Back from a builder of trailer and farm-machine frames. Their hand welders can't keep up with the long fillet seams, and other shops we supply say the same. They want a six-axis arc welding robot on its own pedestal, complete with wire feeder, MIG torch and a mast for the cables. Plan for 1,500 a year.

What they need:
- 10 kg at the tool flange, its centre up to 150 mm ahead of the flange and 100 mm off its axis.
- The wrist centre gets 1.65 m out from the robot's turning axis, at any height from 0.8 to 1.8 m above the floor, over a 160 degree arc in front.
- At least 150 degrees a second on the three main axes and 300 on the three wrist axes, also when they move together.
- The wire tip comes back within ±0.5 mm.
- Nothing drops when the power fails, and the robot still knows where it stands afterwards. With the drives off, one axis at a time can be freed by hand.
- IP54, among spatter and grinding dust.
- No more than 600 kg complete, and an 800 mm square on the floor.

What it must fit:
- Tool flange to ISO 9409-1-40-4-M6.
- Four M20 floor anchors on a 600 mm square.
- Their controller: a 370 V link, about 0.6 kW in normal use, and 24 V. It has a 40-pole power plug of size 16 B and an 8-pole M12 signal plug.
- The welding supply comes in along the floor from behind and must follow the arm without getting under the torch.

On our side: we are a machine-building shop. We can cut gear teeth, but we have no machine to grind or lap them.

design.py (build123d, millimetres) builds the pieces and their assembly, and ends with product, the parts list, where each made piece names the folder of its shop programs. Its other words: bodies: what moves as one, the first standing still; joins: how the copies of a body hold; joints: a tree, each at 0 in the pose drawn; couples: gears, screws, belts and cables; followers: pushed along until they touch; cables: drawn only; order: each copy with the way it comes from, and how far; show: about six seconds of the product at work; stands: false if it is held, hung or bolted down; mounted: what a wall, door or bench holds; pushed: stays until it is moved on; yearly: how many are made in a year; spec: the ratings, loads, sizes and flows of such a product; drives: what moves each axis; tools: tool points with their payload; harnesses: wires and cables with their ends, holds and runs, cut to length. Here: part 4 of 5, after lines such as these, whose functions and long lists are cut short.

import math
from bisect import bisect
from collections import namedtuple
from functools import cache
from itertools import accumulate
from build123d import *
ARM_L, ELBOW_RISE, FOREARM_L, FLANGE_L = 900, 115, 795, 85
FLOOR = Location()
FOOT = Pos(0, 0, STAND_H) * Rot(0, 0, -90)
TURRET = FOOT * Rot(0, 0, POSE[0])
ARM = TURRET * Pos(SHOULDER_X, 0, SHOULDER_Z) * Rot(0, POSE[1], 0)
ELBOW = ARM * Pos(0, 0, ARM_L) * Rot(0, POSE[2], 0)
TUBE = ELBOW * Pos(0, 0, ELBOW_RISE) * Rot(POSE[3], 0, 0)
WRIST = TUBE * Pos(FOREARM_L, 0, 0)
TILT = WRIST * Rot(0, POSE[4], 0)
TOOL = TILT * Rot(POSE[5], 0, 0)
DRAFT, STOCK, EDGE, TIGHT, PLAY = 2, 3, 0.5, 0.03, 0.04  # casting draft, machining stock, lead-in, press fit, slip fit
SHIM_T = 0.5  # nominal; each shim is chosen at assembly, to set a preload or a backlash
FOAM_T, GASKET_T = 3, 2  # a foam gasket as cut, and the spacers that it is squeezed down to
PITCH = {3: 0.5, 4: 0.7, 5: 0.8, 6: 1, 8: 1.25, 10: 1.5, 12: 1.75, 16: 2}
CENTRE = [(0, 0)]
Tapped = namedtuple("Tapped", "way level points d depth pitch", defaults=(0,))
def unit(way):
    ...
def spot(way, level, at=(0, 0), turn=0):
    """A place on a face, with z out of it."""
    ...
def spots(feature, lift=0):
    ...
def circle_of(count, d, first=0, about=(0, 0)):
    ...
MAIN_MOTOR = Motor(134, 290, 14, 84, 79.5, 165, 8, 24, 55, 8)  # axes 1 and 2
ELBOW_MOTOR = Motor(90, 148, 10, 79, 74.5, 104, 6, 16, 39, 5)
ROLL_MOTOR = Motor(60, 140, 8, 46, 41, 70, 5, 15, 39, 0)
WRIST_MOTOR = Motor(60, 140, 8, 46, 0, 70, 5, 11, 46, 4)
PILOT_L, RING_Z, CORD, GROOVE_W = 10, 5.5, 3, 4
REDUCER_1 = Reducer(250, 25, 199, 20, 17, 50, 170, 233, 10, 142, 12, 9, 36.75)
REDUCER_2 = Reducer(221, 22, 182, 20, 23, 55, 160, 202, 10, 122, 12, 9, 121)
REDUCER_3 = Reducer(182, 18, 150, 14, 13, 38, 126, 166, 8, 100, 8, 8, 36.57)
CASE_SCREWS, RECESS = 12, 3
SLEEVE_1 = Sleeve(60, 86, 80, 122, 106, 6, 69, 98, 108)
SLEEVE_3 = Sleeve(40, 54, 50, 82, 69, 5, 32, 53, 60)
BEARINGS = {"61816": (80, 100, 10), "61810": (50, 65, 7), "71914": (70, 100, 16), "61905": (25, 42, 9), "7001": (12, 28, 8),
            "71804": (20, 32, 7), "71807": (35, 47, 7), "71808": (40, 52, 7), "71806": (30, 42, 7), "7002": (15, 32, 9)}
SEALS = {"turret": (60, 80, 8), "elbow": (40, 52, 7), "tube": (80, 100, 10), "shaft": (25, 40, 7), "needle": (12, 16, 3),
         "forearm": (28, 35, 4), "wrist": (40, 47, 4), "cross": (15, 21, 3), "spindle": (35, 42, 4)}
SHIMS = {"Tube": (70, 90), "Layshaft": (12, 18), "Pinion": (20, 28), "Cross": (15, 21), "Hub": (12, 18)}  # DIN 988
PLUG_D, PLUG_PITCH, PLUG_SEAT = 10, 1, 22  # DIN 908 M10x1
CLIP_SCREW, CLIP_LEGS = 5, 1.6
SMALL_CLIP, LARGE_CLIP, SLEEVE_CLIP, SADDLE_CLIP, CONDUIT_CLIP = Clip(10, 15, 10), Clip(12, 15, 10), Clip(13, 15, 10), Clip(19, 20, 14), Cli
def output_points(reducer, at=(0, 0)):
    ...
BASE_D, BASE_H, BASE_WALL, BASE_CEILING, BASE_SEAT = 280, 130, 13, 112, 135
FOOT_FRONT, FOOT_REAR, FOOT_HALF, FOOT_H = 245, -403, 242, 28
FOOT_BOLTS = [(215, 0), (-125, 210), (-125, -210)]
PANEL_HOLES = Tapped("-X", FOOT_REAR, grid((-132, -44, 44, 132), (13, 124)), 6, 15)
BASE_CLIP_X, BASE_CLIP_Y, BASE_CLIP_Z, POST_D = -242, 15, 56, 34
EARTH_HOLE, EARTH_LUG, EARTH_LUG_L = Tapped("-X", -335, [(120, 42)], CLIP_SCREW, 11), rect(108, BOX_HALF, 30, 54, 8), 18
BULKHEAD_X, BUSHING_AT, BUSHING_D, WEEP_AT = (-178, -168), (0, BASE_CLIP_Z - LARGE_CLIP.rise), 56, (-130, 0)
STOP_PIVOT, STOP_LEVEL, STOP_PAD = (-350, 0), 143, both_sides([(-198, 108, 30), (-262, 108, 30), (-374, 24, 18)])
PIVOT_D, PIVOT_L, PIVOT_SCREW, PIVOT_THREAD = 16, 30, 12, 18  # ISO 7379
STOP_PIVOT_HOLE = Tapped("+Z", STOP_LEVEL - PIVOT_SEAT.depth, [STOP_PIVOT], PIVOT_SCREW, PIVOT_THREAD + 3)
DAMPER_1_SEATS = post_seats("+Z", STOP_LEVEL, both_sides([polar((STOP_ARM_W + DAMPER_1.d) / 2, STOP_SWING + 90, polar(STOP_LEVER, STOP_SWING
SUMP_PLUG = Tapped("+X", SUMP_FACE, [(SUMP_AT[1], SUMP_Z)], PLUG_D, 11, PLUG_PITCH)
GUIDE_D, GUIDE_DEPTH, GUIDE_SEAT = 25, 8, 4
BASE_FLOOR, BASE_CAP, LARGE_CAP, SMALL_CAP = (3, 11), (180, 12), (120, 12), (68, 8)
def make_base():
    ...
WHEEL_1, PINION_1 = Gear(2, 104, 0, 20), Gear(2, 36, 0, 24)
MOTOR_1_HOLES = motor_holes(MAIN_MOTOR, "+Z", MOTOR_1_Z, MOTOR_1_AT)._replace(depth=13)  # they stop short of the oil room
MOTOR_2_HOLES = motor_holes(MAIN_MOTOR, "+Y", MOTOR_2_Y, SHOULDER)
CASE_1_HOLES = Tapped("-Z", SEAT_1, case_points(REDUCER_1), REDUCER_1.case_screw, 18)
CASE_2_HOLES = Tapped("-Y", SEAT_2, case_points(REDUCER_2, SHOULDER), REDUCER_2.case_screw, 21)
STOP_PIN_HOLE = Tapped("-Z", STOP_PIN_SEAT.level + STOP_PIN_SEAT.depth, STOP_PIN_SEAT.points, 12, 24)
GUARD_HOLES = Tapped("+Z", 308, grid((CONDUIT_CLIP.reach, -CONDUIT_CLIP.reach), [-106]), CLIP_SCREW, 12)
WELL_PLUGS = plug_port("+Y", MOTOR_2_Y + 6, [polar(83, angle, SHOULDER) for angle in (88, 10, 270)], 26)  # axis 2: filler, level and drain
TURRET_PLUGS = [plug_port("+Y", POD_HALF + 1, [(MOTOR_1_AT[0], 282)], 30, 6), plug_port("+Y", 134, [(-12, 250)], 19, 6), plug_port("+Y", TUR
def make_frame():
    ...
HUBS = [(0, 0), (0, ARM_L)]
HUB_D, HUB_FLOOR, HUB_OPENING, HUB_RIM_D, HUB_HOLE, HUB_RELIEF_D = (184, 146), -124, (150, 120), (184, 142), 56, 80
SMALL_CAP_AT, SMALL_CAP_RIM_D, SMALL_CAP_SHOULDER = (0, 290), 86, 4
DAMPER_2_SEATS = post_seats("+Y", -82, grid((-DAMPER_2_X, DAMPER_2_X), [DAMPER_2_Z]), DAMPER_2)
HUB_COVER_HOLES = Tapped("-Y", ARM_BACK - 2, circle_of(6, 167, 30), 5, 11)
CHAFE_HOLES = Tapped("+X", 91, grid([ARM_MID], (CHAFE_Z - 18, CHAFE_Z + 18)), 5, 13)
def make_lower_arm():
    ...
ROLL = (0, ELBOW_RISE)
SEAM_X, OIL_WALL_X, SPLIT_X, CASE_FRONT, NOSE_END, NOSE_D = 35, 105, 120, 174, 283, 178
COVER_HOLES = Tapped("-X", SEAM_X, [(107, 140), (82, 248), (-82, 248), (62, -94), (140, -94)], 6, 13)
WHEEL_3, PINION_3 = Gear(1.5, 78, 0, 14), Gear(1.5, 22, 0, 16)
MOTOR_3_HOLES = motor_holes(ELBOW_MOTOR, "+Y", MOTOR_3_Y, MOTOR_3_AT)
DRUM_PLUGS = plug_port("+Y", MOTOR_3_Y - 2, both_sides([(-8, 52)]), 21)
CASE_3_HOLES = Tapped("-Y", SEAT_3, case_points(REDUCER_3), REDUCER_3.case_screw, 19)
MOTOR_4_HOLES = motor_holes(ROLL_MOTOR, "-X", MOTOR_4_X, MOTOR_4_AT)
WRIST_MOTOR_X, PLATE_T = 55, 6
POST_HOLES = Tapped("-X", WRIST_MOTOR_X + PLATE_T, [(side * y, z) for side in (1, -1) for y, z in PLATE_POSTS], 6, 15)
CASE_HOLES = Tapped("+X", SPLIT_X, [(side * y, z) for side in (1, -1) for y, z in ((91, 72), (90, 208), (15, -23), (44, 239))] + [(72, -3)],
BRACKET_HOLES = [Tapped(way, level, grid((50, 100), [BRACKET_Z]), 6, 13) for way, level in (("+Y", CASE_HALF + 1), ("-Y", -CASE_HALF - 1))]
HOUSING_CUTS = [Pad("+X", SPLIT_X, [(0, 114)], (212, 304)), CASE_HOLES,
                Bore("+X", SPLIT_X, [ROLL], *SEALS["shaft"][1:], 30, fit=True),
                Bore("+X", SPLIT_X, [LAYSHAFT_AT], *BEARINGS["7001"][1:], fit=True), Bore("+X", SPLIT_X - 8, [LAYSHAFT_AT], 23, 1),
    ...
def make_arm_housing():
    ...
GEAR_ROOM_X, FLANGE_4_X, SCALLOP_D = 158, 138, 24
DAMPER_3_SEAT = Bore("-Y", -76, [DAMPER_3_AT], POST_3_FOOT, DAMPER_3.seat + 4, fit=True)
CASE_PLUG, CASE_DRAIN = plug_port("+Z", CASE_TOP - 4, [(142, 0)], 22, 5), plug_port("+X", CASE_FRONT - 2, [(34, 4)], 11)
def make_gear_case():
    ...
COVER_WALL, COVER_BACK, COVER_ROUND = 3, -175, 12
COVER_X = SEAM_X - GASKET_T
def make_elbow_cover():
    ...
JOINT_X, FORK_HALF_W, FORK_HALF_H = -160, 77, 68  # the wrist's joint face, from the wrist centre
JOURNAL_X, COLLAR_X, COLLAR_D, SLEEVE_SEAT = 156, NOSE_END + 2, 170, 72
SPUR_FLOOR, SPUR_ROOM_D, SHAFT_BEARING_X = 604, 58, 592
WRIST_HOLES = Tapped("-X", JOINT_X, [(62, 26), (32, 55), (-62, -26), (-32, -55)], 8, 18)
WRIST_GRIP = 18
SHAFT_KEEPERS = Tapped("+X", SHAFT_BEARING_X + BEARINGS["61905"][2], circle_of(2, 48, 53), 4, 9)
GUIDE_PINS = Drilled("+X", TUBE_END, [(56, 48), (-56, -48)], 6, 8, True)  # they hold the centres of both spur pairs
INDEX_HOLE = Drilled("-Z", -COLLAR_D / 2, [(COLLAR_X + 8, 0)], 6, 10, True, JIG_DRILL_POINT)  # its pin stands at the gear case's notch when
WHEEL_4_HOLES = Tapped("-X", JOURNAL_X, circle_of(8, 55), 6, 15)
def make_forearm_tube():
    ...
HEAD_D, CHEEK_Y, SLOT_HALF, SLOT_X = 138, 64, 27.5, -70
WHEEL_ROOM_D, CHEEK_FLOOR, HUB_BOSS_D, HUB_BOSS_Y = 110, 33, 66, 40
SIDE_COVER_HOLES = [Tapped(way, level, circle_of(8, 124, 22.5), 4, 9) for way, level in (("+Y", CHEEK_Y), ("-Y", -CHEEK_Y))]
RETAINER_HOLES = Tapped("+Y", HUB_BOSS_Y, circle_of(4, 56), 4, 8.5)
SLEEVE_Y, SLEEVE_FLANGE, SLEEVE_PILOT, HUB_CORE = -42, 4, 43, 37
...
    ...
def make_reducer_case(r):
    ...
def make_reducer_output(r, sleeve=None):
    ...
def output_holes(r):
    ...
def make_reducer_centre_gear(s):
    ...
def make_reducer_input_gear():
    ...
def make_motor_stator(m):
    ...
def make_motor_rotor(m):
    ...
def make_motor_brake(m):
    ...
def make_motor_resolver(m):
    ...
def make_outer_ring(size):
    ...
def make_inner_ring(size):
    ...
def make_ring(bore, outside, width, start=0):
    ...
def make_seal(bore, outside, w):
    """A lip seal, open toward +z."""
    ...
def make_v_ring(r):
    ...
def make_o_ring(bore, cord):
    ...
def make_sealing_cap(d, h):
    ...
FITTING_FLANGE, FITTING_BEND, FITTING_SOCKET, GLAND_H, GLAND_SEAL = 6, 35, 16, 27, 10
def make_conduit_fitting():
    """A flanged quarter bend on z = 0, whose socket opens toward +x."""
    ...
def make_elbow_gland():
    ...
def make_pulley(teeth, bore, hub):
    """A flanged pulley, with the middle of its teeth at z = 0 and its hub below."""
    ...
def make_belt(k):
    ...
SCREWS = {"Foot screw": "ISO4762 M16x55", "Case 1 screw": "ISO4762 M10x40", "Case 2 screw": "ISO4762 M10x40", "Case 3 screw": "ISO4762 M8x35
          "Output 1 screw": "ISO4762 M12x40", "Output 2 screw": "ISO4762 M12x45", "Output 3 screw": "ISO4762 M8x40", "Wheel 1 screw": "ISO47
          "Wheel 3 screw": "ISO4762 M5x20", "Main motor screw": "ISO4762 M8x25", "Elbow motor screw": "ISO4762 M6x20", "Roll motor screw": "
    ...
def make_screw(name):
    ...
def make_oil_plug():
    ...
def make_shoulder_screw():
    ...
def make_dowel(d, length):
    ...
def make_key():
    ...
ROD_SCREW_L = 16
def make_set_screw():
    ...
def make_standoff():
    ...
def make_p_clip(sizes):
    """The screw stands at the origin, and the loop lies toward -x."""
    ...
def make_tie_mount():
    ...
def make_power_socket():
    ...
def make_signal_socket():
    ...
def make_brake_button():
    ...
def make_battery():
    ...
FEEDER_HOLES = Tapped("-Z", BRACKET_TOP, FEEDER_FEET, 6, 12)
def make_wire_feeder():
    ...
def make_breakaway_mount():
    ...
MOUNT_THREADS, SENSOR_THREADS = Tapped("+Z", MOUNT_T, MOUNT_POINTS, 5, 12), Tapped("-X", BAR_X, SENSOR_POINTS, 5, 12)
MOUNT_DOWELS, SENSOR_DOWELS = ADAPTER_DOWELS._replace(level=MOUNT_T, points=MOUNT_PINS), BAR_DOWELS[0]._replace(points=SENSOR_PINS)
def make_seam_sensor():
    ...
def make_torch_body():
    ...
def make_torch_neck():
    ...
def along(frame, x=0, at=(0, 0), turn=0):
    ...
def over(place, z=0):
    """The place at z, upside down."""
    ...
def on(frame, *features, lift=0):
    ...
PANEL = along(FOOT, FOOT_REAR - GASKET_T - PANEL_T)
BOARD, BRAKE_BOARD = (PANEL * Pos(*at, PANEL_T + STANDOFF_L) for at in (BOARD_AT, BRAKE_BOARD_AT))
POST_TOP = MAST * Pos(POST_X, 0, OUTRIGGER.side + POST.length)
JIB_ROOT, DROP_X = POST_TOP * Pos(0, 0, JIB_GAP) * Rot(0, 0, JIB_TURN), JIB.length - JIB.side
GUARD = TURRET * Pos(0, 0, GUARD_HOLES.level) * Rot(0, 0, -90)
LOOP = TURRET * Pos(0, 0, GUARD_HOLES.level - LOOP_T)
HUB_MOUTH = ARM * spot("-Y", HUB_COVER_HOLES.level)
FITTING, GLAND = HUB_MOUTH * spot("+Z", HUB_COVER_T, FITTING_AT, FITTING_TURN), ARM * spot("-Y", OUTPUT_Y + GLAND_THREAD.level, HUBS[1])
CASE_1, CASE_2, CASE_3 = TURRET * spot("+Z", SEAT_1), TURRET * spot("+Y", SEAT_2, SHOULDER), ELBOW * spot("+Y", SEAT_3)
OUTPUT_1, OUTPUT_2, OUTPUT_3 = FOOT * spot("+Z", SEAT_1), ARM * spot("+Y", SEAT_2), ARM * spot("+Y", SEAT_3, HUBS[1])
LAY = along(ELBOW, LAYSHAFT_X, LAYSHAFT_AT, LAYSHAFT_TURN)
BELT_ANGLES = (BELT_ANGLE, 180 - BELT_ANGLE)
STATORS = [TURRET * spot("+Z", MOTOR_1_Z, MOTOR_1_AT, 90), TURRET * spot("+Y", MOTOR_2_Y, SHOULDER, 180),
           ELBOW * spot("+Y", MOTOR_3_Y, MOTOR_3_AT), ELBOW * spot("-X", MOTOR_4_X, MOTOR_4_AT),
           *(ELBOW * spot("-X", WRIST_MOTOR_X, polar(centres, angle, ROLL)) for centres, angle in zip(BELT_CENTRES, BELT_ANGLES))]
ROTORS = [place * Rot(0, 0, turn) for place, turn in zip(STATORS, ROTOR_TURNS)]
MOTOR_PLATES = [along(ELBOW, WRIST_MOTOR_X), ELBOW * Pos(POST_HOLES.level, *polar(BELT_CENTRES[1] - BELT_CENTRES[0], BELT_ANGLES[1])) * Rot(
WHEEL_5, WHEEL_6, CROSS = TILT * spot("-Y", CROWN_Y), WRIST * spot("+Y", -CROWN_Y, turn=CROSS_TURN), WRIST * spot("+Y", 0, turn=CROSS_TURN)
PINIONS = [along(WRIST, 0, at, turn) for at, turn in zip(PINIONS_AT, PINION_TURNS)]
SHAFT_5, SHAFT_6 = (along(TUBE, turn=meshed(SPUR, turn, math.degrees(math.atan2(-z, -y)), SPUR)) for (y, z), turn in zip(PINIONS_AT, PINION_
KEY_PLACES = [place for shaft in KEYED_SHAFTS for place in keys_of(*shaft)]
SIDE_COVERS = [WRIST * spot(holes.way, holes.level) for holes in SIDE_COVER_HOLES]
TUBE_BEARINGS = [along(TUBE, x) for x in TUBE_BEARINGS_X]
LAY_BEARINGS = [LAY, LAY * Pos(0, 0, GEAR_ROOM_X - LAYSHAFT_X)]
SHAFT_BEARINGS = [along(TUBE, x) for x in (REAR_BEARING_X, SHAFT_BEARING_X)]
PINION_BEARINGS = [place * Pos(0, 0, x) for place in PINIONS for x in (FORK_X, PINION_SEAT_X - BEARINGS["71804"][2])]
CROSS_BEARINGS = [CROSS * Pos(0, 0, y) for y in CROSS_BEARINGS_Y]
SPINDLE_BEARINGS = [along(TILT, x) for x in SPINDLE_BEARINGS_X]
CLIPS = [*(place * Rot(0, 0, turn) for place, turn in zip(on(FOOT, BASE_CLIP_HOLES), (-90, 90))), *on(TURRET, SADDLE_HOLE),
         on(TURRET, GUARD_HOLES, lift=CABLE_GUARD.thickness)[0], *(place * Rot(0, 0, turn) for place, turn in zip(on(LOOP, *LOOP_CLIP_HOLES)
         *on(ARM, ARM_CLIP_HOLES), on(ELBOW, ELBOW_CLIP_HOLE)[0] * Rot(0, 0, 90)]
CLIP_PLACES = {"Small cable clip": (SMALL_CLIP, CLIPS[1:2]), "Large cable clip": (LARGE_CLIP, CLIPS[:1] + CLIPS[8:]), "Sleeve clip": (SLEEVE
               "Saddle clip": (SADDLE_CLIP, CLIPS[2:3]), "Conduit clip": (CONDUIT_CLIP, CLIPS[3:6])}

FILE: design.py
OIL_PLUGS = [*on(TURRET, WELL_PLUGS[1], *(hole for _, hole in TURRET_PLUGS)), *on(ELBOW, DRUM_PLUGS[1], CASE_PLUG[1], CASE_DRAIN[1]),
             *on(WRIST, *(hole for _, hole in FORK_PLUGS)), *on(FOOT, SUMP_PLUG)]
TIE_MOUNT = ELBOW * spot("-Z", WRIST_MOTOR_AT[1] - WRIST_MOTOR.side / 2, (-68, WRIST_MOTOR_AT[0]))
FOOT_WASHER, COVER_WASHER, LARGE_WASHER, END_WASHER, THRUST_WASHER = (17, 30, 3), (6.4, 12, 1.6), (6.4, 17, 3), (5.3, 15, 2), (SHAFT_6_D + 0.1, 22, THRUST_T - PLAY)
ADAPTER, MOUNT, HOLDER = along(TOOL, FLANGE_L), along(TOOL, FLANGE_L + ADAPTER_T), along(TOOL, TOOL_PLATE_X)
HOLDER_DOWELS = on(ADAPTER, ADAPTER_DOWELS) + on(MOUNT, MOUNT_DOWELS) + on(TOOL, SENSOR_DOWELS, *BAR_DOWELS)
SQUEEZE, TERMINAL_T = FOAM_T - GASKET_T, 0.8

if __name__ == "__main__":
    assembly = Compound(children=[
        FLOOR * make_floor_plate(),  # Floor plate-1
        *[Rot(0, 0, 90 * k) * Pos(-LEG_OFFSET, LEG_OFFSET, FLOOR_T) * make_leg() for k in range(4)],  # Leg
        *[Rot(0, 0, 90 * k) * spot("+X", -RAIL.length / 2, (LEG_OFFSET, z), -90) * make_rail() for z in RAIL_Z for k in range(4)],  # Rail
        FOOT * Pos(0, 0, -TOP_T) * make_top_plate(),  # Top plate-1
        along(MAST, 0, (0, OUTRIGGER.side / 2)) * make_outrigger(),  # Outrigger-1
        MAST * Pos(POST_X, 0, OUTRIGGER.side) * make_mast_post(),  # Mast post-1
        MAST * Pos(BRACE_FOOT, 0, OUTRIGGER.side) * Rot(0, BRACE_LEAN, 0) * make_mast_brace(),  # Mast brace-1
        POST_TOP * Pos(JIB_PIN_SHIFT, JIB_PIN_SHIFT, JIB_GAP - JIB_PIN_L) * make_jib_pin(),  # Jib pin-1
        along(JIB_ROOT, -JIB.side / 2, (0, JIB.side / 2)) * make_jib(),  # Jib-1
        JIB_ROOT * Pos(DROP_X, 0, -JIB_DROP.length) * make_jib_drop(),  # Jib drop-1
        *[FOOT * Pos(*at, -GUIDE_SEAT) * make_guide_sleeve() for at in FOOT_BOLTS[1:]],  # Guide sleeve
        *[FOOT * Pos(*at, FOOT_H) * make_ring(*FOOT_WASHER) for at in FOOT_BOLTS],  # Foot washer
        *[FOOT * Pos(*at, FOOT_H + FOOT_WASHER[2]) * make_screw("Foot screw") for at in FOOT_BOLTS],  # Foot screw

        FOOT * make_base(),  # Base-1
        along(FOOT, BULKHEAD_X[0] + 1, BUSHING_AT, -90) * make_cable_bushing(),  # Cable bushing-1
        PANEL * Pos(0, 0, PANEL_T - SQUEEZE / 2) * make_panel_gasket(),  # Panel gasket-1
        *[place * make_ring(*SPACER) for place in on(FOOT, PANEL_HOLES) + on(ELBOW, COVER_HOLES)],  # Gasket spacer
        PANEL * make_connector_panel(),  # Connector panel-1
        *[place * make_screw("Panel screw") for place in on(FOOT, PANEL_HOLES, lift=GASKET_T + PANEL_T)],  # Panel screw
        PANEL * Pos(*POWER_AT) * make_power_socket(),  # Power socket-1
        PANEL * Pos(*SIGNAL_AT) * make_signal_socket(),  # Signal socket-1
        *[PANEL * spot("-Z", 0, at) * make_button_guard() for at in BUTTONS_AT],  # Button guard
        *[PANEL * Pos(*at) * make_brake_button() for at in BUTTONS_AT],  # Brake release button
        PANEL * Pos(*BATTERY_AT, PANEL_T) * make_battery(),  # Battery-1
        *[place * make_screw("Socket screw") for place in on(PANEL, POWER_HOLES._replace(level=-LUG_T), BATTERY_HOLES._replace(way="+Z", level=PANEL_T + LUG_T))],  # Socket screw
        *[PANEL * Pos(*at, PANEL_T) * make_standoff() for at in STANDOFF_HOLES.points],  # Standoff
        BOARD * make_measurement_board(),  # Measurement board-1
        BRAKE_BOARD * make_brake_board(),  # Brake board-1
        *[PANEL * Pos(*at, PANEL_T + STANDOFF_L + BOARD_T) * make_screw("Board screw") for at in STANDOFF_HOLES.points],  # Board screw
        *[place * make_base_post() for place in on(FOOT, DAMPER_1_SEATS)],  # Base post
        *[place * make_base_damper() for place in on(FOOT, DAMPER_1_SEATS)],  # Base damper
        FOOT * Pos(*STOP_PIVOT, STOP_LEVEL) * make_stop_arm(),  # Stop arm-1
        on(FOOT, STOP_PIVOT_HOLE)[0] * make_shoulder_screw(),  # Shoulder screw-1
        *[place * make_p_clip(SMALL_CLIP) for place in CLIP_PLACES["Small cable clip"][1]],  # Small cable clip
        *[place * make_p_clip(LARGE_CLIP) for place in CLIP_PLACES["Large cable clip"][1]],  # Large cable clip
        *[place * make_p_clip(SLEEVE_CLIP) for place in CLIP_PLACES["Sleeve clip"][1]],  # Sleeve clip
        *[place * make_p_clip(SADDLE_CLIP) for place in CLIP_PLACES["Saddle clip"][1]],  # Saddle clip
        *[place * make_p_clip(CONDUIT_CLIP) for place in CLIP_PLACES["Conduit clip"][1]],  # Conduit clip
        *[place * Pos(0, 0, CLIP_LEGS) * make_screw("Clip screw") for place in CLIPS[:3] + CLIPS[4:]],  # Clip screw
        *[place * make_screw("Clip screw") for place in on(LOOP, LOOP_HOLES, lift=CABLE_GUARD.thickness) + on(HUB_MOUTH, FITTING_HOLES, lift=FITTING_FLANGE)],  # Clip screw
        on(FOOT, EARTH_HOLE, lift=TERMINAL_T)[0] * make_screw("Earth screw"),  # Earth screw-1

        TURRET * make_frame(),  # Frame-1
        CASE_1 * make_reducer_case(REDUCER_1),  # Reducer 1 case-1
        OUTPUT_1 * make_reducer_output(REDUCER_1, SLEEVE_1),  # Reducer 1 output-1
        CASE_1 * make_reducer_centre_gear(SLEEVE_1),  # Reducer 1 input-1
        OUTPUT_1 * Pos(0, 0, -REDUCER_1.drop) * make_cable_tube_1(),  # Cable tube 1-1
        OUTPUT_1 * Pos(0, 0, -REDUCER_1.drop) * make_cable_liner(),  # Cable liner-1
        TURRET * make_turret_grommet(),  # Turret grommet-1
        OUTPUT_1 * Pos(0, 0, RECESS - REDUCER_1.drop) * make_v_ring(REDUCER_1),  # V-ring 1-1
        *[place * make_screw("Case 1 screw") for place in on(TURRET, CASE_1_HOLES, lift=REDUCER_1.flange)],  # Case 1 screw
        *[FOOT * spot("-Z", BASE_CEILING + 2, at) * make_screw("Output 1 screw") for at in output_points(REDUCER_1)],  # Output 1 screw
        CASE_1 * Pos(0, 0, SLEEVE_1.face) * make_centre_wheel_1(),  # Centre wheel 1-1
        *[place * make_screw("Wheel 1 screw") for place in on(CASE_1, sleeve_holes(SLEEVE_1), lift=WHEEL_1.end)],  # Wheel 1 screw
        CASE_1 * Pos(0, 0, SLEEVE_1.shoulder) * make_outer_ring("61816"),  # Turret bearing outer-1
        CASE_1 * Pos(0, 0, SLEEVE_1.shoulder) * make_inner_ring("61816"),  # Turret bearing inner-1
        over(CASE_1, SLEEVE_1.end + 1 + SEALS["turret"][2]) * make_seal(*SEALS["turret"]),  # Turret seal-1
        ROTORS[0] * Pos(0, 0, 2 - MAIN_MOTOR.reach) * make_motor_pinion_1(),  # Motor pinion 1-1
        *[place * make_motor_stator(MAIN_MOTOR) for place in STATORS[:2]],  # Main motor stator
        *[place * make_motor_rotor(MAIN_MOTOR) for place in ROTORS[:2]],  # Main motor rotor
        *[place * make_motor_brake(MAIN_MOTOR) for place in STATORS[:2]],  # Main motor brake
        *[place * make_motor_resolver(MAIN_MOTOR) for place in STATORS[:2]],  # Main motor resolver
        *[place * Pos(0, 0, -RING_Z) * make_o_ring(MAIN_MOTOR.groove, CORD) for place in STATORS[:2]],  # Main motor O-ring
        *[place * make_screw("Main motor screw") for place in on(TURRET, MOTOR_1_HOLES, MOTOR_2_HOLES, lift=MAIN_MOTOR.flange)],  # Main motor screw
        on(TURRET, STOP_PIN_HOLE)[0] * make_stop_pin(),  # Stop pin-1
        on(TURRET, STOP_PIN_HOLE, lift=STOP_PIN_GRIP)[0] * make_screw("Stop pin screw"),  # Stop pin screw-1
        GUARD * make_cable_guard(),  # Cable guard-1
        LOOP * make_loop_bracket(),  # Loop bracket-1
        *[place * Pos(0, 0, z) * make_screw("Guard screw") for place, z in zip(on(TURRET, GUARD_HOLES, lift=CABLE_GUARD.thickness), (CLIP_LEGS, 0))],  # Guard screw
        *[place * make_oil_plug() for place in OIL_PLUGS],  # Oil plug

        CASE_2 * make_reducer_case(REDUCER_2),  # Reducer 2 case-1
        OUTPUT_2 * make_reducer_output(REDUCER_2),  # Reducer 2 output-1
        CASE_2 * make_reducer_input_gear(),  # Reducer 2 input-1
        OUTPUT_2 * Pos(0, 0, RECESS - REDUCER_2.drop) * make_v_ring(REDUCER_2),  # V-ring 2-1
        *[place * make_screw("Case 2 screw") for place in on(TURRET, CASE_2_HOLES, lift=REDUCER_2.flange)],  # Case 2 screw
        *[ARM * spot("-Y", HUB_FLOOR, at) * make_screw("Output 2 screw") for at in output_points(REDUCER_2)],  # Output 2 screw
        ARM * make_lower_arm(),  # Lower arm-1
        *[place * make_shoulder_post() for place in on(ARM, DAMPER_2_SEATS)],  # Shoulder post
        *[place * make_shoulder_damper() for place in on(ARM, DAMPER_2_SEATS)],  # Shoulder damper
        HUB_MOUTH * make_hub_cover(),  # Hub cover-1
        FITTING * make_conduit_fitting(),  # Conduit fitting-1
        *[place * make_screw("Hub cover screw") for place in on(ARM, HUB_COVER_HOLES, lift=HUB_COVER.thickness)],  # Hub cover screw
        ARM * spot("+Y", HUB_COVER_HOLES.level, SMALL_CAP_AT) * make_sealing_cap(*SMALL_CAP),  # Small sealing cap-1
        *[place * make_sealing_cap(*LARGE_CAP) for place in (ARM * spot("+Y", HUB_COVER_HOLES.level, HUBS[1]), FOOT * Pos(BASE_CLIP_X, 0, BASE_FLOOR[0]))],  # Large sealing cap
        over(FOOT, BASE_FLOOR[0] + BASE_CAP[1]) * make_sealing_cap(*BASE_CAP),  # Base sealing cap-1
        along(ARM, CHAFE_HOLES.level) * make_chafe_pad(),  # Chafe pad-1
        *[place * make_screw("Chafe pad screw") for place in on(ARM, CHAFE_HOLES, lift=CHAFE_PAD.thickness)],  # Chafe pad screw

        ELBOW * make_arm_housing(),  # Arm housing-1
        CASE_3 * make_reducer_case(REDUCER_3),  # Reducer 3 case-1
        OUTPUT_3 * make_reducer_output(REDUCER_3, SLEEVE_3),  # Reducer 3 output-1
        CASE_3 * make_reducer_centre_gear(SLEEVE_3),  # Reducer 3 input-1
        OUTPUT_3 * Pos(0, 0, -REDUCER_3.drop) * make_cable_tube_3(),  # Cable tube 3-1
        OUTPUT_3 * Pos(0, 0, -REDUCER_3.drop) * make_elbow_bushing(),  # Elbow bushing-1
        GLAND * make_elbow_gland(),  # Elbow gland-1
        OUTPUT_3 * Pos(0, 0, RECESS - REDUCER_3.drop) * make_v_ring(REDUCER_3),  # V-ring 3-1
        *[place * make_screw("Case 3 screw") for place in on(ELBOW, CASE_3_HOLES, lift=REDUCER_3.flange)],  # Case 3 screw
        *[ARM * spot("-Y", HUB_FLOOR, at) * make_screw("Output 3 screw") for at in output_points(REDUCER_3, HUBS[1])],  # Output 3 screw
        CASE_3 * Pos(0, 0, SLEEVE_3.face) * make_centre_wheel_3(),  # Centre wheel 3-1
        *[place * make_screw("Wheel 3 screw") for place in on(CASE_3, sleeve_holes(SLEEVE_3), lift=WHEEL_3.end)],  # Wheel 3 screw
        CASE_3 * Pos(0, 0, SLEEVE_3.shoulder) * make_outer_ring("61810"),  # Elbow bearing outer-1
        CASE_3 * Pos(0, 0, SLEEVE_3.shoulder) * make_inner_ring("61810"),  # Elbow bearing inner-1
        over(CASE_3, SLEEVE_3.end + 1 + SEALS["elbow"][2]) * make_seal(*SEALS["elbow"]),  # Elbow seal-1
        ROTORS[2] * Pos(0, 0, -ELBOW_MOTOR.reach) * make_motor_pinion_3(),  # Motor pinion 3-1
        STATORS[2] * make_motor_stator(ELBOW_MOTOR),  # Elbow motor stator-1
        ROTORS[2] * make_motor_rotor(ELBOW_MOTOR),  # Elbow motor rotor-1
        STATORS[2] * make_motor_brake(ELBOW_MOTOR),  # Elbow motor brake-1
        STATORS[2] * make_motor_resolver(ELBOW_MOTOR),  # Elbow motor resolver-1
        STATORS[2] * Pos(0, 0, -RING_Z) * make_o_ring(ELBOW_MOTOR.groove, CORD),  # Elbow motor O-ring-1
        *[place * make_screw("Elbow motor screw") for place in on(ELBOW, MOTOR_3_HOLES, lift=ELBOW_MOTOR.flange)],  # Elbow motor screw

        ELBOW * make_gear_case(),  # Gear case-1
        *[place * make_dowel(CASE_DOWELS.d, 2 * CASE_DOWELS.depth) for place in on(ELBOW, CASE_DOWELS, lift=-CASE_DOWELS.depth)],  # Case dowel
        *[place * make_screw("Gear case screw") for place in on(ELBOW, CASE_HOLES, lift=FLANGE_4_X - SPLIT_X)],  # Gear case screw
        on(ELBOW, DAMPER_3_SEAT)[0] * make_elbow_post(),  # Elbow post-1
        on(ELBOW, DAMPER_3_SEAT, lift=SHANK_Z)[0] * make_elbow_damper(),  # Elbow damper-1
        STATORS[3] * make_motor_stator(ROLL_MOTOR),  # Roll motor stator-1
        ROTORS[3] * make_motor_rotor(ROLL_MOTOR),  # Roll motor rotor-1
        STATORS[3] * make_motor_brake(ROLL_MOTOR),  # Roll motor brake-1
        STATORS[3] * make_motor_resolver(ROLL_MOTOR),  # Roll motor resolver-1
        STATORS[3] * Pos(0, 0, -RING_Z) * make_o_ring(ROLL_MOTOR.groove, CORD),  # Roll motor O-ring-1
        *[place * make_screw("Roll motor screw") for place in on(ELBOW, MOTOR_4_HOLES, lift=ROLL_MOTOR.flange)],  # Roll motor screw
        LAY * make_layshaft(),  # Layshaft-1
        LAY * Pos(0, 0, LAY_WHEEL_X - LAYSHAFT_X) * make_lay_wheel(),  # Lay wheel-1
        *[place * make_outer_ring("7001") for place in LAY_BEARINGS],  # Layshaft bearing outer
        *[place * make_inner_ring("7001") for place in LAY_BEARINGS],  # Layshaft bearing inner
        LAY * Pos(0, 0, BEARINGS["7001"][2]) * make_ring(*SHIMS["Layshaft"], SHIM_T),  # Layshaft shim-1
        along(TUBE, ROLL_WHEEL_X) * make_roll_wheel(),  # Roll wheel-1
        *[place * make_screw("Roll wheel screw") for place in on(TUBE, WHEEL_4_HOLES, lift=JOURNAL_X - ROLL_WHEEL_X)],  # Roll wheel screw
        *[place * make_outer_ring("71914") for place in TUBE_BEARINGS],  # Tube bearing outer
        *[place * make_inner_ring("71914") for place in TUBE_BEARINGS],  # Tube bearing inner
        along(TUBE, ROLL_WHEEL_X + ROLL_WHEEL_L) * make_ring(*SHIMS["Tube"], SHIM_T),  # Tube shim-1
        over(along(TUBE), NOSE_END - 1) * make_seal(*SEALS["tube"]),  # Tube seal-1
        TUBE * make_forearm_tube(),  # Forearm tube-1
        along(TUBE) * make_seal_sleeve(),  # Seal sleeve-1
        on(TUBE, INDEX_HOLE, lift=-INDEX_HOLE.depth)[0] * make_dowel(INDEX_HOLE.d, 20),  # Index pin-1

        *[place * make_motor_stator(WRIST_MOTOR) for place in STATORS[4:]],  # Wrist motor stator
        *[place * make_motor_rotor(WRIST_MOTOR) for place in ROTORS[4:]],  # Wrist motor rotor
        *[place * make_motor_brake(WRIST_MOTOR) for place in STATORS[4:]],  # Wrist motor brake
        *[place * make_motor_resolver(WRIST_MOTOR) for place in STATORS[4:]],  # Wrist motor resolver
        *[place * Pos(*at, WRIST_MOTOR.flange) * make_screw("Wrist motor screw") for place in STATORS[4:] for at in circle_of(4, WRIST_MOTOR.pcd, 45)],  # Wrist motor screw
        *[place * make_motor_plate() for place in MOTOR_PLATES],  # Motor plate
        *[place * make_ring(*LARGE_WASHER) for place in on(ELBOW, POST_HOLES, lift=PLATE_T) + [over(along(TOOL), BEVEL_FLOOR)]],  # Large washer
        *[place * make_screw("Plate screw") for place in on(ELBOW, POST_HOLES, lift=PLATE_T + LARGE_WASHER[2])],  # Plate screw
        *[over(place, WRIST_MOTOR_X - x) * make_pulley(SMALL_PULLEY, WRIST_MOTOR.shaft - TIGHT, 2) for place, x in zip(ROTORS[4:], BELT_X)],  # Motor pulley
        SHAFT_5 * Pos(0, 0, BELT_X[0]) * make_pulley(LARGE_PULLEYS[0], PULLEY_5_BORE, 3),  # Pulley 5-1
        SHAFT_6 * Pos(0, 0, BELT_X[1]) * make_pulley(LARGE_PULLEYS[1], SHAFT_6_D - TIGHT, 3),  # Pulley 6-1
        along(ELBOW, BELT_X[0], ROLL, BELT_ANGLES[0]) * make_belt(0),  # Belt 5-1
        along(ELBOW, BELT_X[1], ROLL, BELT_ANGLES[1]) * make_belt(1),  # Belt 6-1
        along(TUBE, SPLIT_X - SEALS["shaft"][2]) * make_seal(*SEALS["shaft"]),  # Shaft seal-1
        SHAFT_5 * make_drive_tube(),  # Drive tube-1
        SHAFT_6 * make_drive_shaft(),  # Drive shaft-1
        *[place * make_outer_ring("61905") for place in SHAFT_BEARINGS],  # Shaft bearing outer
        *[place * make_inner_ring("61905") for place in SHAFT_BEARINGS],  # Shaft bearing inner
        *[place * make_seal(*SEALS["forearm"]) for place in (over(along(TUBE), JOURNAL_X - 2), along(TUBE, SHAFT_BEARING_X - SEALS["forearm"][2] - 2))],  # Forearm seal
        *[SHAFT_5 * Pos(0, 0, x) * make_ring(NEEDLE[0] + PLAY, *NEEDLE[1:]) for x in NEEDLES_X],  # Needle bearing
        SHAFT_5 * Pos(0, 0, SHAFT_5_X) * make_seal(*SEALS["needle"]),  # Needle seal-1
        *[SHAFT_6 * Pos(0, 0, x) * make_ring(*THRUST_WASHER) for x in (SHAFT_5_X - THRUST_T, SPUR_5_X + PLAY)],  # Thrust washer
        over(SHAFT_5, SPUR_5_X) * make_tube_gear(),  # Tube gear-1
        *[place * make_wrist_gear() for place in (PINIONS[0] * Pos(0, 0, PINION_END), over(PINIONS[1], PINION_END + SPUR_L), SHAFT_6 * Pos(0, 0, SPUR_6_X))],  # Wrist gear
        *[place * make_key() for place in KEY_PLACES],  # Key
        *[place * make_screw("Keeper screw") for place in on(TUBE, SHAFT_KEEPERS)],  # Keeper screw
        TIE_MOUNT * make_tie_mount(),  # Tie mount-1
        along(ELBOW, COVER_X - SQUEEZE / 2) * make_cover_gasket(),  # Cover gasket-1
        ELBOW * make_elbow_cover(),  # Elbow cover-1
        *[place * make_ring(*COVER_WASHER) for place in on(ELBOW, COVER_HOLES, lift=GASKET_T + COVER_WALL)],  # Cover washer
        *[place * make_screw("Cover screw") for place in on(ELBOW, COVER_HOLES, lift=GASKET_T + COVER_WALL + COVER_WASHER[2])],  # Cover screw

        WRIST * make_wrist_fork(),  # Wrist fork-1
        along(WRIST, JOINT_X) * make_sealing_plate(),  # Sealing plate-1
        *[place * make_dowel(GUIDE_PINS.d, 20) for place in on(TUBE, GUIDE_PINS, lift=-GUIDE_PINS.depth)],  # Guide pin
        *[place * make_screw("Wrist screw") for place in on(WRIST, WRIST_HOLES, lift=WRIST_GRIP)],  # Wrist screw
        along(WRIST, SLOT_X) * make_wrist_damper(),  # Wrist damper-1
        *[place * make_hypoid_pinion() for place in PINIONS],  # Hypoid pinion
        *[place * make_outer_ring("71804") for place in PINION_BEARINGS],  # Pinion bearing outer
        *[place * make_inner_ring("71804") for place in PINION_BEARINGS],  # Pinion bearing inner
        *[place * Pos(0, 0, PINION_SHIM_X) * make_ring(*SHIMS["Pinion"], SHIM_T) for place in PINIONS],  # Pinion shim
        *[place * make_hypoid_wheel() for place in (WHEEL_5, WHEEL_6)],  # Hypoid wheel

        *[place * Pos(0, 0, -CROWN_RECESS) * make_wheel_shim() for place in (WHEEL_5, WHEEL_6)],  # Wheel shim
        TILT * make_tilt_housing(),  # Tilt housing-1
        WHEEL_5 * make_trunnion(),  # Trunnion-1
        on(TILT, TRUNNION_DOWEL, lift=-TRUNNION_DOWEL.depth)[0] * make_dowel(TRUNNION_DOWEL.d, 40),  # Trunnion dowel-1
        *[WHEEL_5 * spot("-Z", -CROWN_T, at) * make_screw("Trunnion screw") for at in TRUNNION_HOLES.points],  # Trunnion screw
        WRIST * spot("-Y", HUB_BOSS_Y) * make_outer_ring("71807"),  # Trunnion bearing outer-1
        WRIST * spot("-Y", HUB_BOSS_Y) * make_inner_ring("71807"),  # Trunnion bearing inner-1
        TILT * spot("+Y", 0) * make_trunnion_spacer(),  # Trunnion spacer-1
        WRIST * spot("+Y", HUB_BOSS_Y) * make_bearing_retainer(),  # Bearing retainer-1
        *[place * make_screw("Retainer screw") for place in on(WRIST, RETAINER_HOLES, lift=BEARING_RETAINER.thickness)],  # Retainer screw
        WRIST * spot("+Y", SLOT_HALF + EDGE) * make_seal(*SEALS["wrist"]),  # Wrist seal-1
        WRIST * spot("+Y", SLEEVE_Y) * make_bearing_sleeve(),  # Bearing sleeve-1
        WRIST * spot("-Y", SLEEVE_HOLES.level) * make_sleeve_shim(),  # Sleeve shim-1
        *[place * make_screw("Sleeve screw") for place in on(WRIST, SLEEVE_HOLES._replace(level=SLEEVE_Y))],  # Sleeve screw
        WRIST * spot("+Y", -TILT_HALF) * make_outer_ring("71808"),  # Sleeve bearing outer-1
        WRIST * spot("+Y", -TILT_HALF) * make_inner_ring("71808"),  # Sleeve bearing inner-1
        CROSS * make_cross_shaft(),  # Cross shaft-1
        CROSS_BEARINGS[0] * make_outer_ring("7001"),  # Hub bearing outer-1
        CROSS_BEARINGS[0] * make_inner_ring("7001"),  # Hub bearing inner-1
        CROSS_BEARINGS[1] * make_outer_ring("7002"),  # Cross bearing outer-1
        CROSS_BEARINGS[1] * make_inner_ring("7002"),  # Cross bearing inner-1
        over(CROSS, CROSS_SHOULDER) * make_ring(*SHIMS["Cross"], SHIM_T),  # Cross shim-1
        over(CROSS, CROSS_SEAL_Y + SEALS["cross"][2]) * make_seal(*SEALS["cross"]),  # Cross seal-1
        WHEEL_6 * Pos(0, 0, -CROWN_SEAT) * make_wheel_hub(),  # Wheel hub-1
        *[WHEEL_6 * spot("-Z", -CROWN_T, at) * make_screw("Hub screw") for at in TRUNNION_HOLES.points],  # Hub screw
        over(CROSS, CROSS_SEAL_Y) * make_ring(*SHIMS["Hub"], SHIM_T),  # Hub shim-1
        over(WHEEL_6, -CROWN_T) * make_ring(*END_WASHER),  # End washer-1
        over(WHEEL_6, -CROWN_T - END_WASHER[2]) * make_screw("Hub screw"),  # Hub screw-5
        *[place * make_side_cover() for place in SIDE_COVERS],  # Side cover
        *[place * Pos(0, 0, -SIDE_RING_Z) * make_o_ring(*SIDE_RING) for place in SIDE_COVERS],  # Side cover O-ring
        *[place * make_screw("Side cover screw") for place in on(WRIST, *SIDE_COVER_HOLES, lift=SIDE_COVER_T)],  # Side cover screw
        over(along(TOOL)) * make_bevel_gear(),  # Bevel gear-1
        along(TOOL, -BEVEL_BACK) * make_bevel_shim(),  # Bevel shim-1
        along(TOOL) * make_flange_spindle(),  # Flange spindle-1
        over(along(TOOL), BEVEL_FLOOR - LARGE_WASHER[2]) * make_screw("Spindle screw"),  # Spindle screw-1
        *[place * make_outer_ring("71806") for place in SPINDLE_BEARINGS],  # Spindle bearing outer
        *[place * make_inner_ring("71806") for place in SPINDLE_BEARINGS],  # Spindle bearing inner
        along(TILT) * make_spindle_spacer(),  # Spindle spacer-1
        along(TILT, TILT_FRONT) * make_spindle_cap(),  # Spindle cap-1
        over(along(TILT), TILT_FRONT + CAP_T - SEAL_SUNK) * make_seal(*SEALS["spindle"]),  # Spindle seal-1
        *[place * make_screw("Cap screw") for place in on(TILT, CAP_HOLES, lift=CAP_T)],  # Cap screw

        on(along(TOOL), FLANGE_PIN, lift=-FLANGE_PIN.depth)[0] * make_dowel(FLANGE_PIN.d, 12),  # Flange pin-1
        ADAPTER * make_tool_adapter(),  # Tool adapter-1
        *[ADAPTER * Pos(*at, ADAPTER_T - 6) * make_screw("Adapter screw") for at in FLANGE_HOLES.points],  # Adapter screw
        MOUNT * make_breakaway_mount(),  # Breakaway mount-1
        *[MOUNT * Pos(*at, MOUNT_T - 6) * make_screw("Mount screw") for at in MOUNT_HOLES.points],  # Mount screw
        HOLDER * make_tool_plate(),  # Tool plate-1
        *[place * make_screw("Tool plate screw") for place in on(MOUNT, MOUNT_THREADS, lift=TOOL_PLATE_T) + on(TOOL, SENSOR_THREADS, lift=TOOL_PLATE_T)],  # Tool plate screw
        *[place * make_screw("Bar screw") for place in on(TOOL, BAR_HOLES[0], lift=TOOL_PLATE_T)],  # Bar screw
        *[place * Pos(0, 0, -DOWEL_L / 2) * make_dowel(DOWEL_D, DOWEL_L) for place in HOLDER_DOWELS],  # Holder dowel
        TOOL * make_seam_sensor(),  # Seam sensor-1
        TOOL * make_torch_bar(),  # Torch bar-1
        TOOL * make_torch_clamp(),  # Torch clamp-1
        *[place * make_screw("Clamp foot screw") for place in on(TOOL, BAR_HOLES[1], lift=CLAMP_L)],  # Clamp foot screw
        TOOL * spot("+Y", CLAMP_HALF, CLAMP_SCREW.points[0]) * make_screw("Clamp screw"),  # Clamp screw-1
        along(TOOL, 0, (0, TORCH_Z)) * make_torch_body(),  # Torch body-1
        TOOL * make_torch_neck(),  # Torch neck-1

        over(ELBOW, BRACKET_TOP) * make_feeder_bracket(),  # Feeder bracket-1
        *[place * make_screw("Bracket screw") for place in on(ELBOW, *BRACKET_HOLES, lift=FEEDER_BRACKET.thickness)],  # Bracket screw
        ELBOW * make_wire_feeder(),  # Wire feeder-1
        *[place * make_screw("Feeder screw") for place in on(ELBOW, FEEDER_HOLES, ROD_FOOT_HOLES, lift=FEEDER_BRACKET.thickness)],  # Feeder screw
        ELBOW * make_cable_rod(),  # Cable rod-1
        ELBOW * make_rod_foot(),  # Rod foot-1
        on(ELBOW, ROD_PIN_HOLE, lift=-ROD_FOOT[0])[0] * make_ring(2.4, ROD_PIN_HOLE.d, ROD_FOOT[0]),  # Rod pin-1
        along(ELBOW, ROD_X + ROD_D / 2 + ROD_SCREW_L, ROD_SCREW_HOLE.points[0]) * make_set_screw(),  # Rod screw-1
    ])


# ---------------------------------------------------------------- the product
def xyz(frame, *at):
    return [round(v, 4) for v in (frame * Pos(Vector(*at))).position]


def heading(frame, way="+Z"):
    return [round(v, 7) for v in (frame * Pos(unit(way))).position - frame.position]


def copies(*names):
    """'Base' is Base-1, and 'Leg-2..4' are Leg-2 to Leg-4."""
    found = []
    for name in names:
        piece, _, numbers = name.rpartition("-")
        if not piece or not numbers[0].isdigit():
            piece, numbers = name, "1"
        found += [f"{piece}-{k}" for k in range(int(numbers.split("..")[0]), int(numbers.split("..")[-1]) + 1)]
    return found


def threads(*holes, male=False):
    return [{"male": male, "d": hole.d, "pitch": hole.pitch or PITCH[hole.d], "from": xyz(place), "to": xyz(place, 0, 0, -hole.depth)} for hole in holes for place in spots(hole)]


def stud(d, top, length, pitch=0):
    return threads(Tapped("+Z", top, CENTRE, d, length, pitch), male=True)


def made(material, finish, *names, **more):
    return {name: {"folder": name.lower().replace(" ", "_"), "material": material, "finish": finish, **more} for name in names}


def bought(name, material, finish, grams=None, **more):
    return {"bought": name, "material": material, "finish": finish, **({"grams": grams} if grams else {}), **more}


WHITE, BLUE, BLACK, RUBBER = "#e8e6df paint", "#2272d0 paint", "black paint", ("rubber NBR", "black rubber")
STEEL, MILD, GEAR_STEEL, HARD_STEEL = ("steel", "steel"), "mild steel S235", "case-hardening steel 16MnCr5", "wear steel 450 HB"
# name: sizes, rating, rated and peak N m, kg
MOTORS = {"Main motor": (MAIN_MOTOR, "3.9 kW 10.3 A, to 4000 rpm", 12.5, 30, 13), "Elbow motor": (ELBOW_MOTOR, "1 kW 3.5 A, to 5000 rpm", 3.2, 9.6, 3.8),
          "Roll motor": (ROLL_MOTOR, "400 W 1.6 A, to 5000 rpm, pinion shaft", 1.27, 3.8, 1.7), "Wrist motor": (WRIST_MOTOR, "400 W 1.6 A, to 5000 rpm, keyed shaft", 1.27, 3.8, 1.7)}
MOTOR_SHARES = {"stator": 0.62, "rotor": 0.24, "brake": 0.11, "resolver": 0.03}
# axis: sizes, input sleeve, rating, grams of case, output and input
REDUCERS = {1: (REDUCER_1, SLEEVE_1, "hollow cycloidal reducer 980 N m", 8500, 11000, 2400), 2: (REDUCER_2, None, "cycloidal reducer 1225 N m", 5900, 8000, 400),
            3: (REDUCER_3, SLEEVE_3, "hollow cycloidal reducer 343 N m", 3700, 4800, 600)}
# name: size, and for each copy the seats of its outer and its inner ring
BEARING_SEATS = {"Turret": ("61816", [("Frame", "Reducer 1 input")]), "Elbow": ("61810", [("Arm housing", "Reducer 3 input")]),
                 "Layshaft": ("7001", [("Arm housing", "Layshaft"), ("Gear case", "Layshaft")]), "Tube": ("71914", [("Gear case", "Forearm tube")] * 2),
                 "Shaft": ("61905", [("Roll wheel", "Drive tube"), ("Forearm tube", "Drive tube")]),
                 "Pinion": ("71804", [("Wrist fork", f"Hypoid pinion-{k}") for k in (1, 1, 2, 2)]), "Trunnion": ("71807", [("Wrist fork", "Trunnion")]),
                 "Sleeve": ("71808", [("Tilt housing", "Bearing sleeve")]), "Hub": ("7001", [("Bearing sleeve", "Cross shaft")]),
                 "Cross": ("7002", [("Bearing sleeve", "Cross shaft")]), "Spindle": ("71806", [("Tilt housing", "Flange spindle")] * 2)}
SEALED_BEARINGS = ("61816", "71808")  # greased for life: one stands above the oil, the other closes the tilt housing
SEAL_SEATS = {"turret": ["Frame"], "elbow": ["Arm housing"], "tube": ["Gear case"], "shaft": ["Arm housing"], "needle": ["Drive tube"],
              "forearm": ["Roll wheel", "Forearm tube"], "wrist": ["Wrist fork"], "cross": ["Bearing sleeve"], "spindle": ["Spindle cap"]}
KEY_SEATS = ["Layshaft", "Drive tube", "Drive tube", "Drive shaft", "Drive shaft", "Hypoid pinion-1", "Hypoid pinion-2", "Cross shaft", "Flange spindle"]
FEEDER, TORCH = "robot wire feeder, 4 rolls, with gas valve, 42 V 100 W", "air-cooled MIG robot torch 350 A"


def bearing_name(size):
    return f"{'angular contact' if size[0] == '7' else 'deep groove'} ball bearing {size}{'-2RS' * (size in SEALED_BEARINGS)}, " + "x".join(map(str, BEARINGS[size]))


PIECES = {
    **made("ductile iron", WHITE, "Base", "Frame"), **made("ductile iron", WHITE, "Lower arm", inside="dark grey paint"),
    **made("aluminium A356", WHITE, "Arm housing", "Gear case", "Forearm tube", "Wrist fork", "Tilt housing"),
    **made("PC-ABS V0", "#e8e6df plastic", "Elbow cover"),
    **made(GEAR_STEEL, "steel", "Centre wheel 1", "Centre wheel 3", "Motor pinion 1", "Motor pinion 3", "Lay wheel", "Tube gear", "Wrist gear", "Seal sleeve", "Trunnion spacer"),
    **made(HARD_STEEL, "steel", "Cross shaft", "Bevel gear"), **made(HARD_STEEL, "blackened steel", "Hypoid pinion", "Hypoid wheel"),
    **made("alloy steel 42CrMo4", "steel", "Roll wheel", "Layshaft", "Drive tube", "Flange spindle", "Trunnion", "Wheel hub", "Bearing sleeve"),
    **made("hardened shaft steel", "steel", "Drive shaft"),
    **made("steel C45", "steel", "Spindle spacer", "Cable tube 1", "Cable tube 3"), **made("steel C45", "zinc steel", "Guide sleeve"),
    **made("alloy steel 42CrMo4", "zinc steel", "Stop pin", "Base post", "Shoulder post", "Cable rod"), **made(HARD_STEEL, "zinc steel", "Stop arm"),
    **made("structural steel S355", "zinc steel", "Elbow post"),
    **made("aluminium 6061-T6", WHITE, "Side cover", "Spindle cap"),
    **made("aluminium 6061-T6", "aluminium", "Button guard", "Tool adapter", "Torch bar", "Torch clamp"), **made("aluminium 6061-T6", BLACK, "Tool plate"),
    **made(MILD, WHITE, "Connector panel", "Hub cover", "Cable guard", "Loop bracket"), **made(MILD, "zinc steel", "Motor plate", "Sealing plate", "Bearing retainer"),
    **made(MILD, BLACK, "Feeder bracket", "Rod foot"), **made("steel DC01", "steel", "Wheel shim", "Sleeve shim", "Bevel shim"),
    **made(MILD, BLUE, "Floor plate", "Leg", "Rail", "Top plate", "Outrigger", "Mast post", "Mast brace", "Jib pin", "Jib", "Jib drop"),
    **made("foam", RUBBER[1], "Panel gasket", "Cover gasket", "Cable bushing"),  # closed-cell NBR
    **made(*RUBBER, "Wrist damper", "Turret grommet"), **made("TPU", "#dcd9cf plastic", "Base damper", "Shoulder damper", "Elbow damper"),
    **made("acetal (POM)", "black plastic", "Chafe pad", "Elbow bushing", "Cable liner"), **made("FR4", "green", "Measurement board", "Brake board"),
    **{name: {"bought": size, "finish": "zinc steel"} for name, size in SCREWS.items()},
    **{f"{name} {part}": bought(f"AC servo motor {m.side} mm, 260 V {rating}, with 24 V brake and resolver" + ", oil seal on the shaft" * bool(m.groove), "steel", WHITE if part == "stator" and m is MAIN_MOTOR else BLACK if part == "stator" else "steel", round(1000 * kg * share))
       for name, (m, rating, _, _, kg) in MOTORS.items() for part, share in MOTOR_SHARES.items()},
    **{f"{name} O-ring": bought(f"ORING {m.groove}x{CORD}", *RUBBER) for name, (m, *_) in MOTORS.items() if m.groove},
    **{f"Reducer {axis} {part}": bought(f"{rating}, ratio {r.ratio}, with output bearings and output oil seal", *STEEL, grams, threads=threads(*holes))
       for axis, (r, sleeve, rating, *masses) in REDUCERS.items()
       for part, grams, holes in zip(("case", "output", "input"), masses, ([], [output_holes(r)], [sleeve_holes(sleeve)] if sleeve else []))},
    **{f"V-ring {axis}": bought(f"V-ring seal for a {r.output} mm hub", *RUBBER) for axis, (r, *_) in REDUCERS.items()},
    **{f"{name} bearing {ring}": bought(bearing_name(size), "bearing steel 100Cr6", "steel") for name, (size, _) in BEARING_SEATS.items() for ring in ("outer", "inner")},
    **{f"{name.capitalize()} seal": bought("radial shaft seal " + "x".join(map(str, size)), *RUBBER) for name, size in SEALS.items()},
    "Side cover O-ring": bought("ORING {}x{}".format(*SIDE_RING), *RUBBER),
    "Needle bearing": bought("drawn cup needle bearing HK1210", "bearing steel 100Cr6", "steel"),
    "Thrust washer": bought("thrust washer 12x22x2", "sintered bronze", "bronze"),
    "Motor pulley": bought(f"timing pulley T5, {SMALL_PULLEY} teeth, keyed bore {WRIST_MOTOR.shaft}", "aluminium", "aluminium"),
    "Pulley 5": bought(f"timing pulley T5, {LARGE_PULLEYS[0]} teeth, keyed bore {PULLEY_5_BORE}", "aluminium", "aluminium"),
    "Pulley 6": bought(f"timing pulley T5, {LARGE_PULLEYS[1]} teeth, keyed bore {SHAFT_6_D}", "aluminium", "aluminium"),
    "Belt 5": bought("timing belt 10 T5 300", "rubber CR", "black rubber"), "Belt 6": bought("timing belt 10 T5 255", "rubber CR", "black rubber"),
    "Key": bought("parallel key DIN 6885 A 4x4x8", *STEEL),
    "Case dowel": {"bought": "ISO2338 6x16"}, "Guide pin": {"bought": "ISO2338 6x20"}, "Index pin": {"bought": "ISO2338 6x20"},
    "Trunnion dowel": {"bought": "ISO2338 5x40"}, "Flange pin": {"bought": "ISO2338 6x12"}, "Holder dowel": {"bought": f"ISO2338 {DOWEL_D}x{DOWEL_L}"},
    "Foot washer": {"bought": "ISO7089 M16"}, "Cover washer": {"bought": "ISO7089 M6"},
    "Large washer": bought("thick washer DIN 7349 M6", "steel", "zinc steel"), "End washer": bought("thick washer DIN 7349 M5", "steel", "zinc steel"),
    "Rod pin": bought(f"spring pin ISO 8752 {ROD_PIN_HOLE.d}x{ROD_FOOT[0]}", "spring steel", "blackened steel"), "Rod screw": {"bought": f"ISO4026 M{ROD_SCREW_HOLE.d}x{ROD_SCREW_L}"},
    "Gasket spacer": bought("spacer ring {} x {} x {}".format(*SPACER), "steel", "zinc steel"),
    **{f"{name} shim": bought(f"shim ring {bore} x {d} x {SHIM_T}, steel, DIN 988", *STEEL) for name, (bore, d) in SHIMS.items()},
    "Shoulder screw": bought(f"shoulder screw ISO 7379 {PIVOT_D}x{PIVOT_L}, M{PIVOT_SCREW}", "steel", "blackened steel", threads=stud(PIVOT_SCREW, 0, PIVOT_THREAD)),
    "Oil plug": bought("screw plug DIN 908 M10x1 with captive seal", "steel", "blackened steel", threads=stud(PLUG_D, 0, 8, PLUG_PITCH)),
    "Standoff": bought("hexagon standoff M3x8, male and female", "brass", "brass", threads=stud(3, 0, PANEL_T) + threads(Tapped("+Z", STANDOFF_L, CENTRE, 3, 6))),
    "Small sealing cap": bought("sealing cap VK {}x{}, rubber-coated steel".format(*SMALL_CAP), *RUBBER, 35),
    "Large sealing cap": bought("sealing cap VK {}x{}, rubber-coated steel".format(*LARGE_CAP), *RUBBER, 120),
    "Base sealing cap": bought("sealing cap VK {}x{}, rubber-coated steel".format(*BASE_CAP), *RUBBER, 260),
    "Conduit fitting": bought("divisible 90 degree flange bend for corrugated conduit 17, with seals, IP65", "PA6", "black plastic", 35),
    "Elbow gland": bought("divisible cable gland M25x1.5 with slit insert, IP65", "PA6", "black plastic", 22, threads=stud(GLAND_THREAD.d, 0, 10, GLAND_THREAD.pitch)),
    **{name: bought(f"cushioned P-clip {sizes.d}, M{CLIP_SCREW}", "steel", "blackened steel", 10) for name, (sizes, _) in CLIP_PLACES.items()},
    "Tie mount": bought("heat-stabilised cable tie mount 19x19, for bonding with epoxy", "PA6", "black plastic"),
    "Power socket": bought("heavy-duty bulkhead connector size 16 B, 40 poles and earth, 500 V 16 A", "aluminium", "grey paint", 220),
    "Signal socket": bought("M12 panel socket, 8 poles, 30 V 2 A", "brass", "chrome", 18, threads=stud(16, 12, 12, 1)),
    "Brake release button": bought(f"momentary push button {BUTTON_D} mm, IP65, 24 V 2 A, with leads", "steel", "chrome", 8, threads=stud(BUTTON_D, 10, 12, BUTTON_PITCH)),
    "Battery": bought("lithium battery pack, two cells, 7.2 V 2.4 Ah, not rechargeable, with fuse, diode and lead", "ABS", "black plastic", 55),
    "Wire feeder": bought(FEEDER, "steel", "#b9bcbc paint", 5300, threads=threads(FEEDER_HOLES)),
    "Breakaway mount": bought("torch breakaway mount 90 mm, sprung", "aluminium", BLACK, 450, threads=threads(MOUNT_THREADS)),
    "Seam sensor": bought("laser seam sensor 24 V 8 W", "aluminium", "aluminium", 550, threads=threads(SENSOR_THREADS)),
    "Torch body": bought(TORCH, "PA6-GF30", "black plastic", 520), "Torch neck": bought(TORCH, "copper", "copper", 180),
}

# What is pressed onto or into a seat, and moves with it.
# Bearings, seals, V-rings, caps and dowels get their interference from their own tolerances, and are drawn at the size of the seat
# Pinions and pulleys are shrunk onto the motor shafts warm, so that no force goes through a motor
PRESSED = [copies(*pair) for pair in [
    *((f"{name} bearing {ring}-{k}", seat) for name, (_, pairs) in BEARING_SEATS.items() for k, pair in enumerate(pairs, 1) for ring, seat in zip(("outer", "inner"), pair)),
    *((f"{name.capitalize()} seal-{k}", seat) for name, seats in SEAL_SEATS.items() for k, seat in enumerate(seats, 1)),
    *((f"V-ring {axis}", f"Reducer {axis} output") for axis in REDUCERS), ("Cable tube 1", "Reducer 1 output"), ("Cable tube 3", "Reducer 3 output"),
    ("Motor pinion 1", "Main motor rotor"), ("Motor pinion 3", "Elbow motor rotor"), ("Lay wheel", "Layshaft"), ("Tube gear", "Drive tube"), ("Pulley 5", "Drive tube"),
    ("Pulley 6", "Drive shaft"), ("Wrist gear-3", "Drive shaft"), ("Wheel hub", "Cross shaft"), ("Bevel gear", "Flange spindle"),
    *((f"{piece}-{k}", f"{seat}-{k}") for piece, seat in (("Motor pulley", "Wrist motor rotor"), ("Wrist gear", "Hypoid pinion")) for k in (1, 2)),
    *((f"{piece}-{k}", seat) for piece, seat in (("Needle bearing", "Drive tube"), ("Base post", "Base"), ("Shoulder post", "Lower arm"), ("Case dowel", "Arm housing"), ("Guide pin", "Wrist fork"))
      for k in (1, 2)),
    ("Stop pin", "Frame"), ("Elbow post", "Gear case"), ("Rod pin", "Rod foot"), ("Cable liner", "Cable tube 1"), ("Turret grommet", "Frame"), ("Seal sleeve", "Forearm tube"), ("Index pin", "Forearm tube"),
    *((f"Holder dowel-{2 * n + k}", seat) for n, seat in enumerate(("Breakaway mount", "Breakaway mount", "Seam sensor", "Torch bar", "Torch bar")) for k in (1, 2)),
    ("Trunnion dowel", "Trunnion"), ("Flange pin", "Tool adapter"), ("Small sealing cap", "Lower arm"), ("Large sealing cap", "Lower arm"),
    ("Large sealing cap-2", "Base"), ("Base sealing cap", "Base"), ("Cable bushing", "Base"), ("Elbow bushing", "Cable tube 3"),
    *((f"{name} damper-{k}", f"{name} post-{k}") for name in ("Base", "Shoulder") for k in (1, 2)), ("Elbow damper", "Elbow post")]]
KEYED = [copies(f"Key-{k}", seat) for k, seat in enumerate(KEY_SEATS, 1)]
WELDED = [copies(*pair) for pair in [
    *((leg, plate) for leg in copies("Leg-1..4") for plate in ("Floor plate", "Top plate")),
    *((f"Rail-{k + 1}", f"Leg-{(k - side) % 4 + 1}") for k in range(4 * len(RAIL_Z)) for side in (0, 1)),
    ("Outrigger", "Top plate"), ("Mast post", "Outrigger"), ("Mast brace", "Outrigger"), ("Mast brace", "Mast post"), ("Jib pin", "Mast post"), ("Jib", "Jib pin"), ("Jib drop", "Jib")]]


def stator(name):
    piece, _, k = copies(name)[0].rpartition("-")
    return [f"{piece} {part}-{k}" for part in ("stator", "brake", "resolver")]


def motor(name):
    return [*stator(name), stator(name)[0].replace("stator", "rotor")]


def bearing(name, k=1):
    return [f"{name} bearing {ring}-{k}" for ring in ("outer", "inner")]


def reducer(axis):
    return [f"Reducer {axis} {part}" for part in ("case", "output", "input")]


def link(*names):
    members = copies(*names)
    return members + [piece for piece, seat in PRESSED + KEYED if seat in members and piece not in members]


BODIES = {
    "stand": copies("Floor plate", "Base"),
    "stop arm": link("Stop arm"),
    "turret": link("Frame", "Reducer 1 case", "Case 1 screw-1..12", "Reducer 2 case", "Case 2 screw-1..12", *stator("Main motor-1"), *stator("Main motor-2"), "Main motor O-ring-1..2",
                   "Main motor screw-1..8", "Stop pin", "Stop pin screw", "Cable guard", "Guard screw-1..2", "Oil plug-1..6", "Saddle clip", "Conduit clip-1..3", "Clip screw-3..5",
                   "Loop bracket", "Clip screw-9..10"),
    "input 1": link("Reducer 1 input", "Centre wheel 1", "Wheel 1 screw-1..6"),
    "rotor 1": link("Main motor rotor-1"),
    "rotor 2": link("Main motor rotor-2", "Reducer 2 input"),
    "lower arm": link("Lower arm", "Reducer 2 output", "Output 2 screw-1..9", "Reducer 3 output", "Output 3 screw-1..8", "Shoulder post-1..2",
                      "Elbow bushing", "Elbow gland", "Hub cover", "Conduit fitting", "Hub cover screw-1..6", "Chafe pad", "Chafe pad screw-1..2", "Sleeve clip-1..2", "Clip screw-6..7", "Clip screw-11..12"),
    "elbow": link("Arm housing", "Reducer 3 case", "Case 3 screw-1..12", *stator("Elbow motor"), "Elbow motor O-ring", "Elbow motor screw-1..4", "Gear case", "Gear case screw-1..9",
                  "Elbow post", "Oil plug-7..10", "Gasket spacer-9..13", *stator("Roll motor"), "Roll motor O-ring", "Roll motor screw-1..4", *stator("Wrist motor-1"), *stator("Wrist motor-2"),
                  "Wrist motor screw-1..8", "Motor plate-1..2", "Large washer-1..4", "Plate screw-1..4", "Belt 5", "Belt 6", "Cover gasket", "Elbow cover", "Cover washer-1..5", "Cover screw-1..5",
                  "Large cable clip-2", "Clip screw-8", "Tie mount", "Feeder bracket", "Bracket screw-1..4", "Wire feeder", "Feeder screw-1..8", "Cable rod", "Rod foot", "Rod screw"),
    "input 3": link("Reducer 3 input", "Centre wheel 3", "Wheel 3 screw-1..6"),
    "rotor 3": link("Elbow motor rotor"),
    "rotor 4": link("Roll motor rotor"),
    "layshaft": link("Layshaft", "Layshaft shim"),
    "rotor 5": link("Wrist motor rotor-1"),
    "rotor 6": link("Wrist motor rotor-2"),
    "forearm": link("Forearm tube", "Tube shim", "Roll wheel", "Roll wheel screw-1..8", "Keeper screw-1..2", "Wrist fork", "Sealing plate", "Wrist screw-1..4", "Wrist damper", "Oil plug-11..13",
                    "Bearing retainer", "Retainer screw-1..4", "Bearing sleeve", "Sleeve shim", "Sleeve screw-1..4", "Side cover-1..2", "Side cover O-ring-1..2", "Side cover screw-1..16"),
    "shaft 5": link("Drive tube"),
    "shaft 6": link("Drive shaft", "Thrust washer-1..2"),
    "pinion 5": link("Hypoid pinion-1", "Pinion shim-1"),
    "pinion 6": link("Hypoid pinion-2", "Pinion shim-2"),
    "cross shaft": link("Cross shaft", "Cross shim", "Wheel shim-2", "Hypoid wheel-2", "Hub screw-1..5", "Hub shim", "End washer"),
    "tilt": link("Tilt housing", "Trunnion", "Trunnion spacer", "Wheel shim-1", "Hypoid wheel-1", "Trunnion screw-1..4", "Spindle spacer", "Spindle cap", "Cap screw-1..4"),
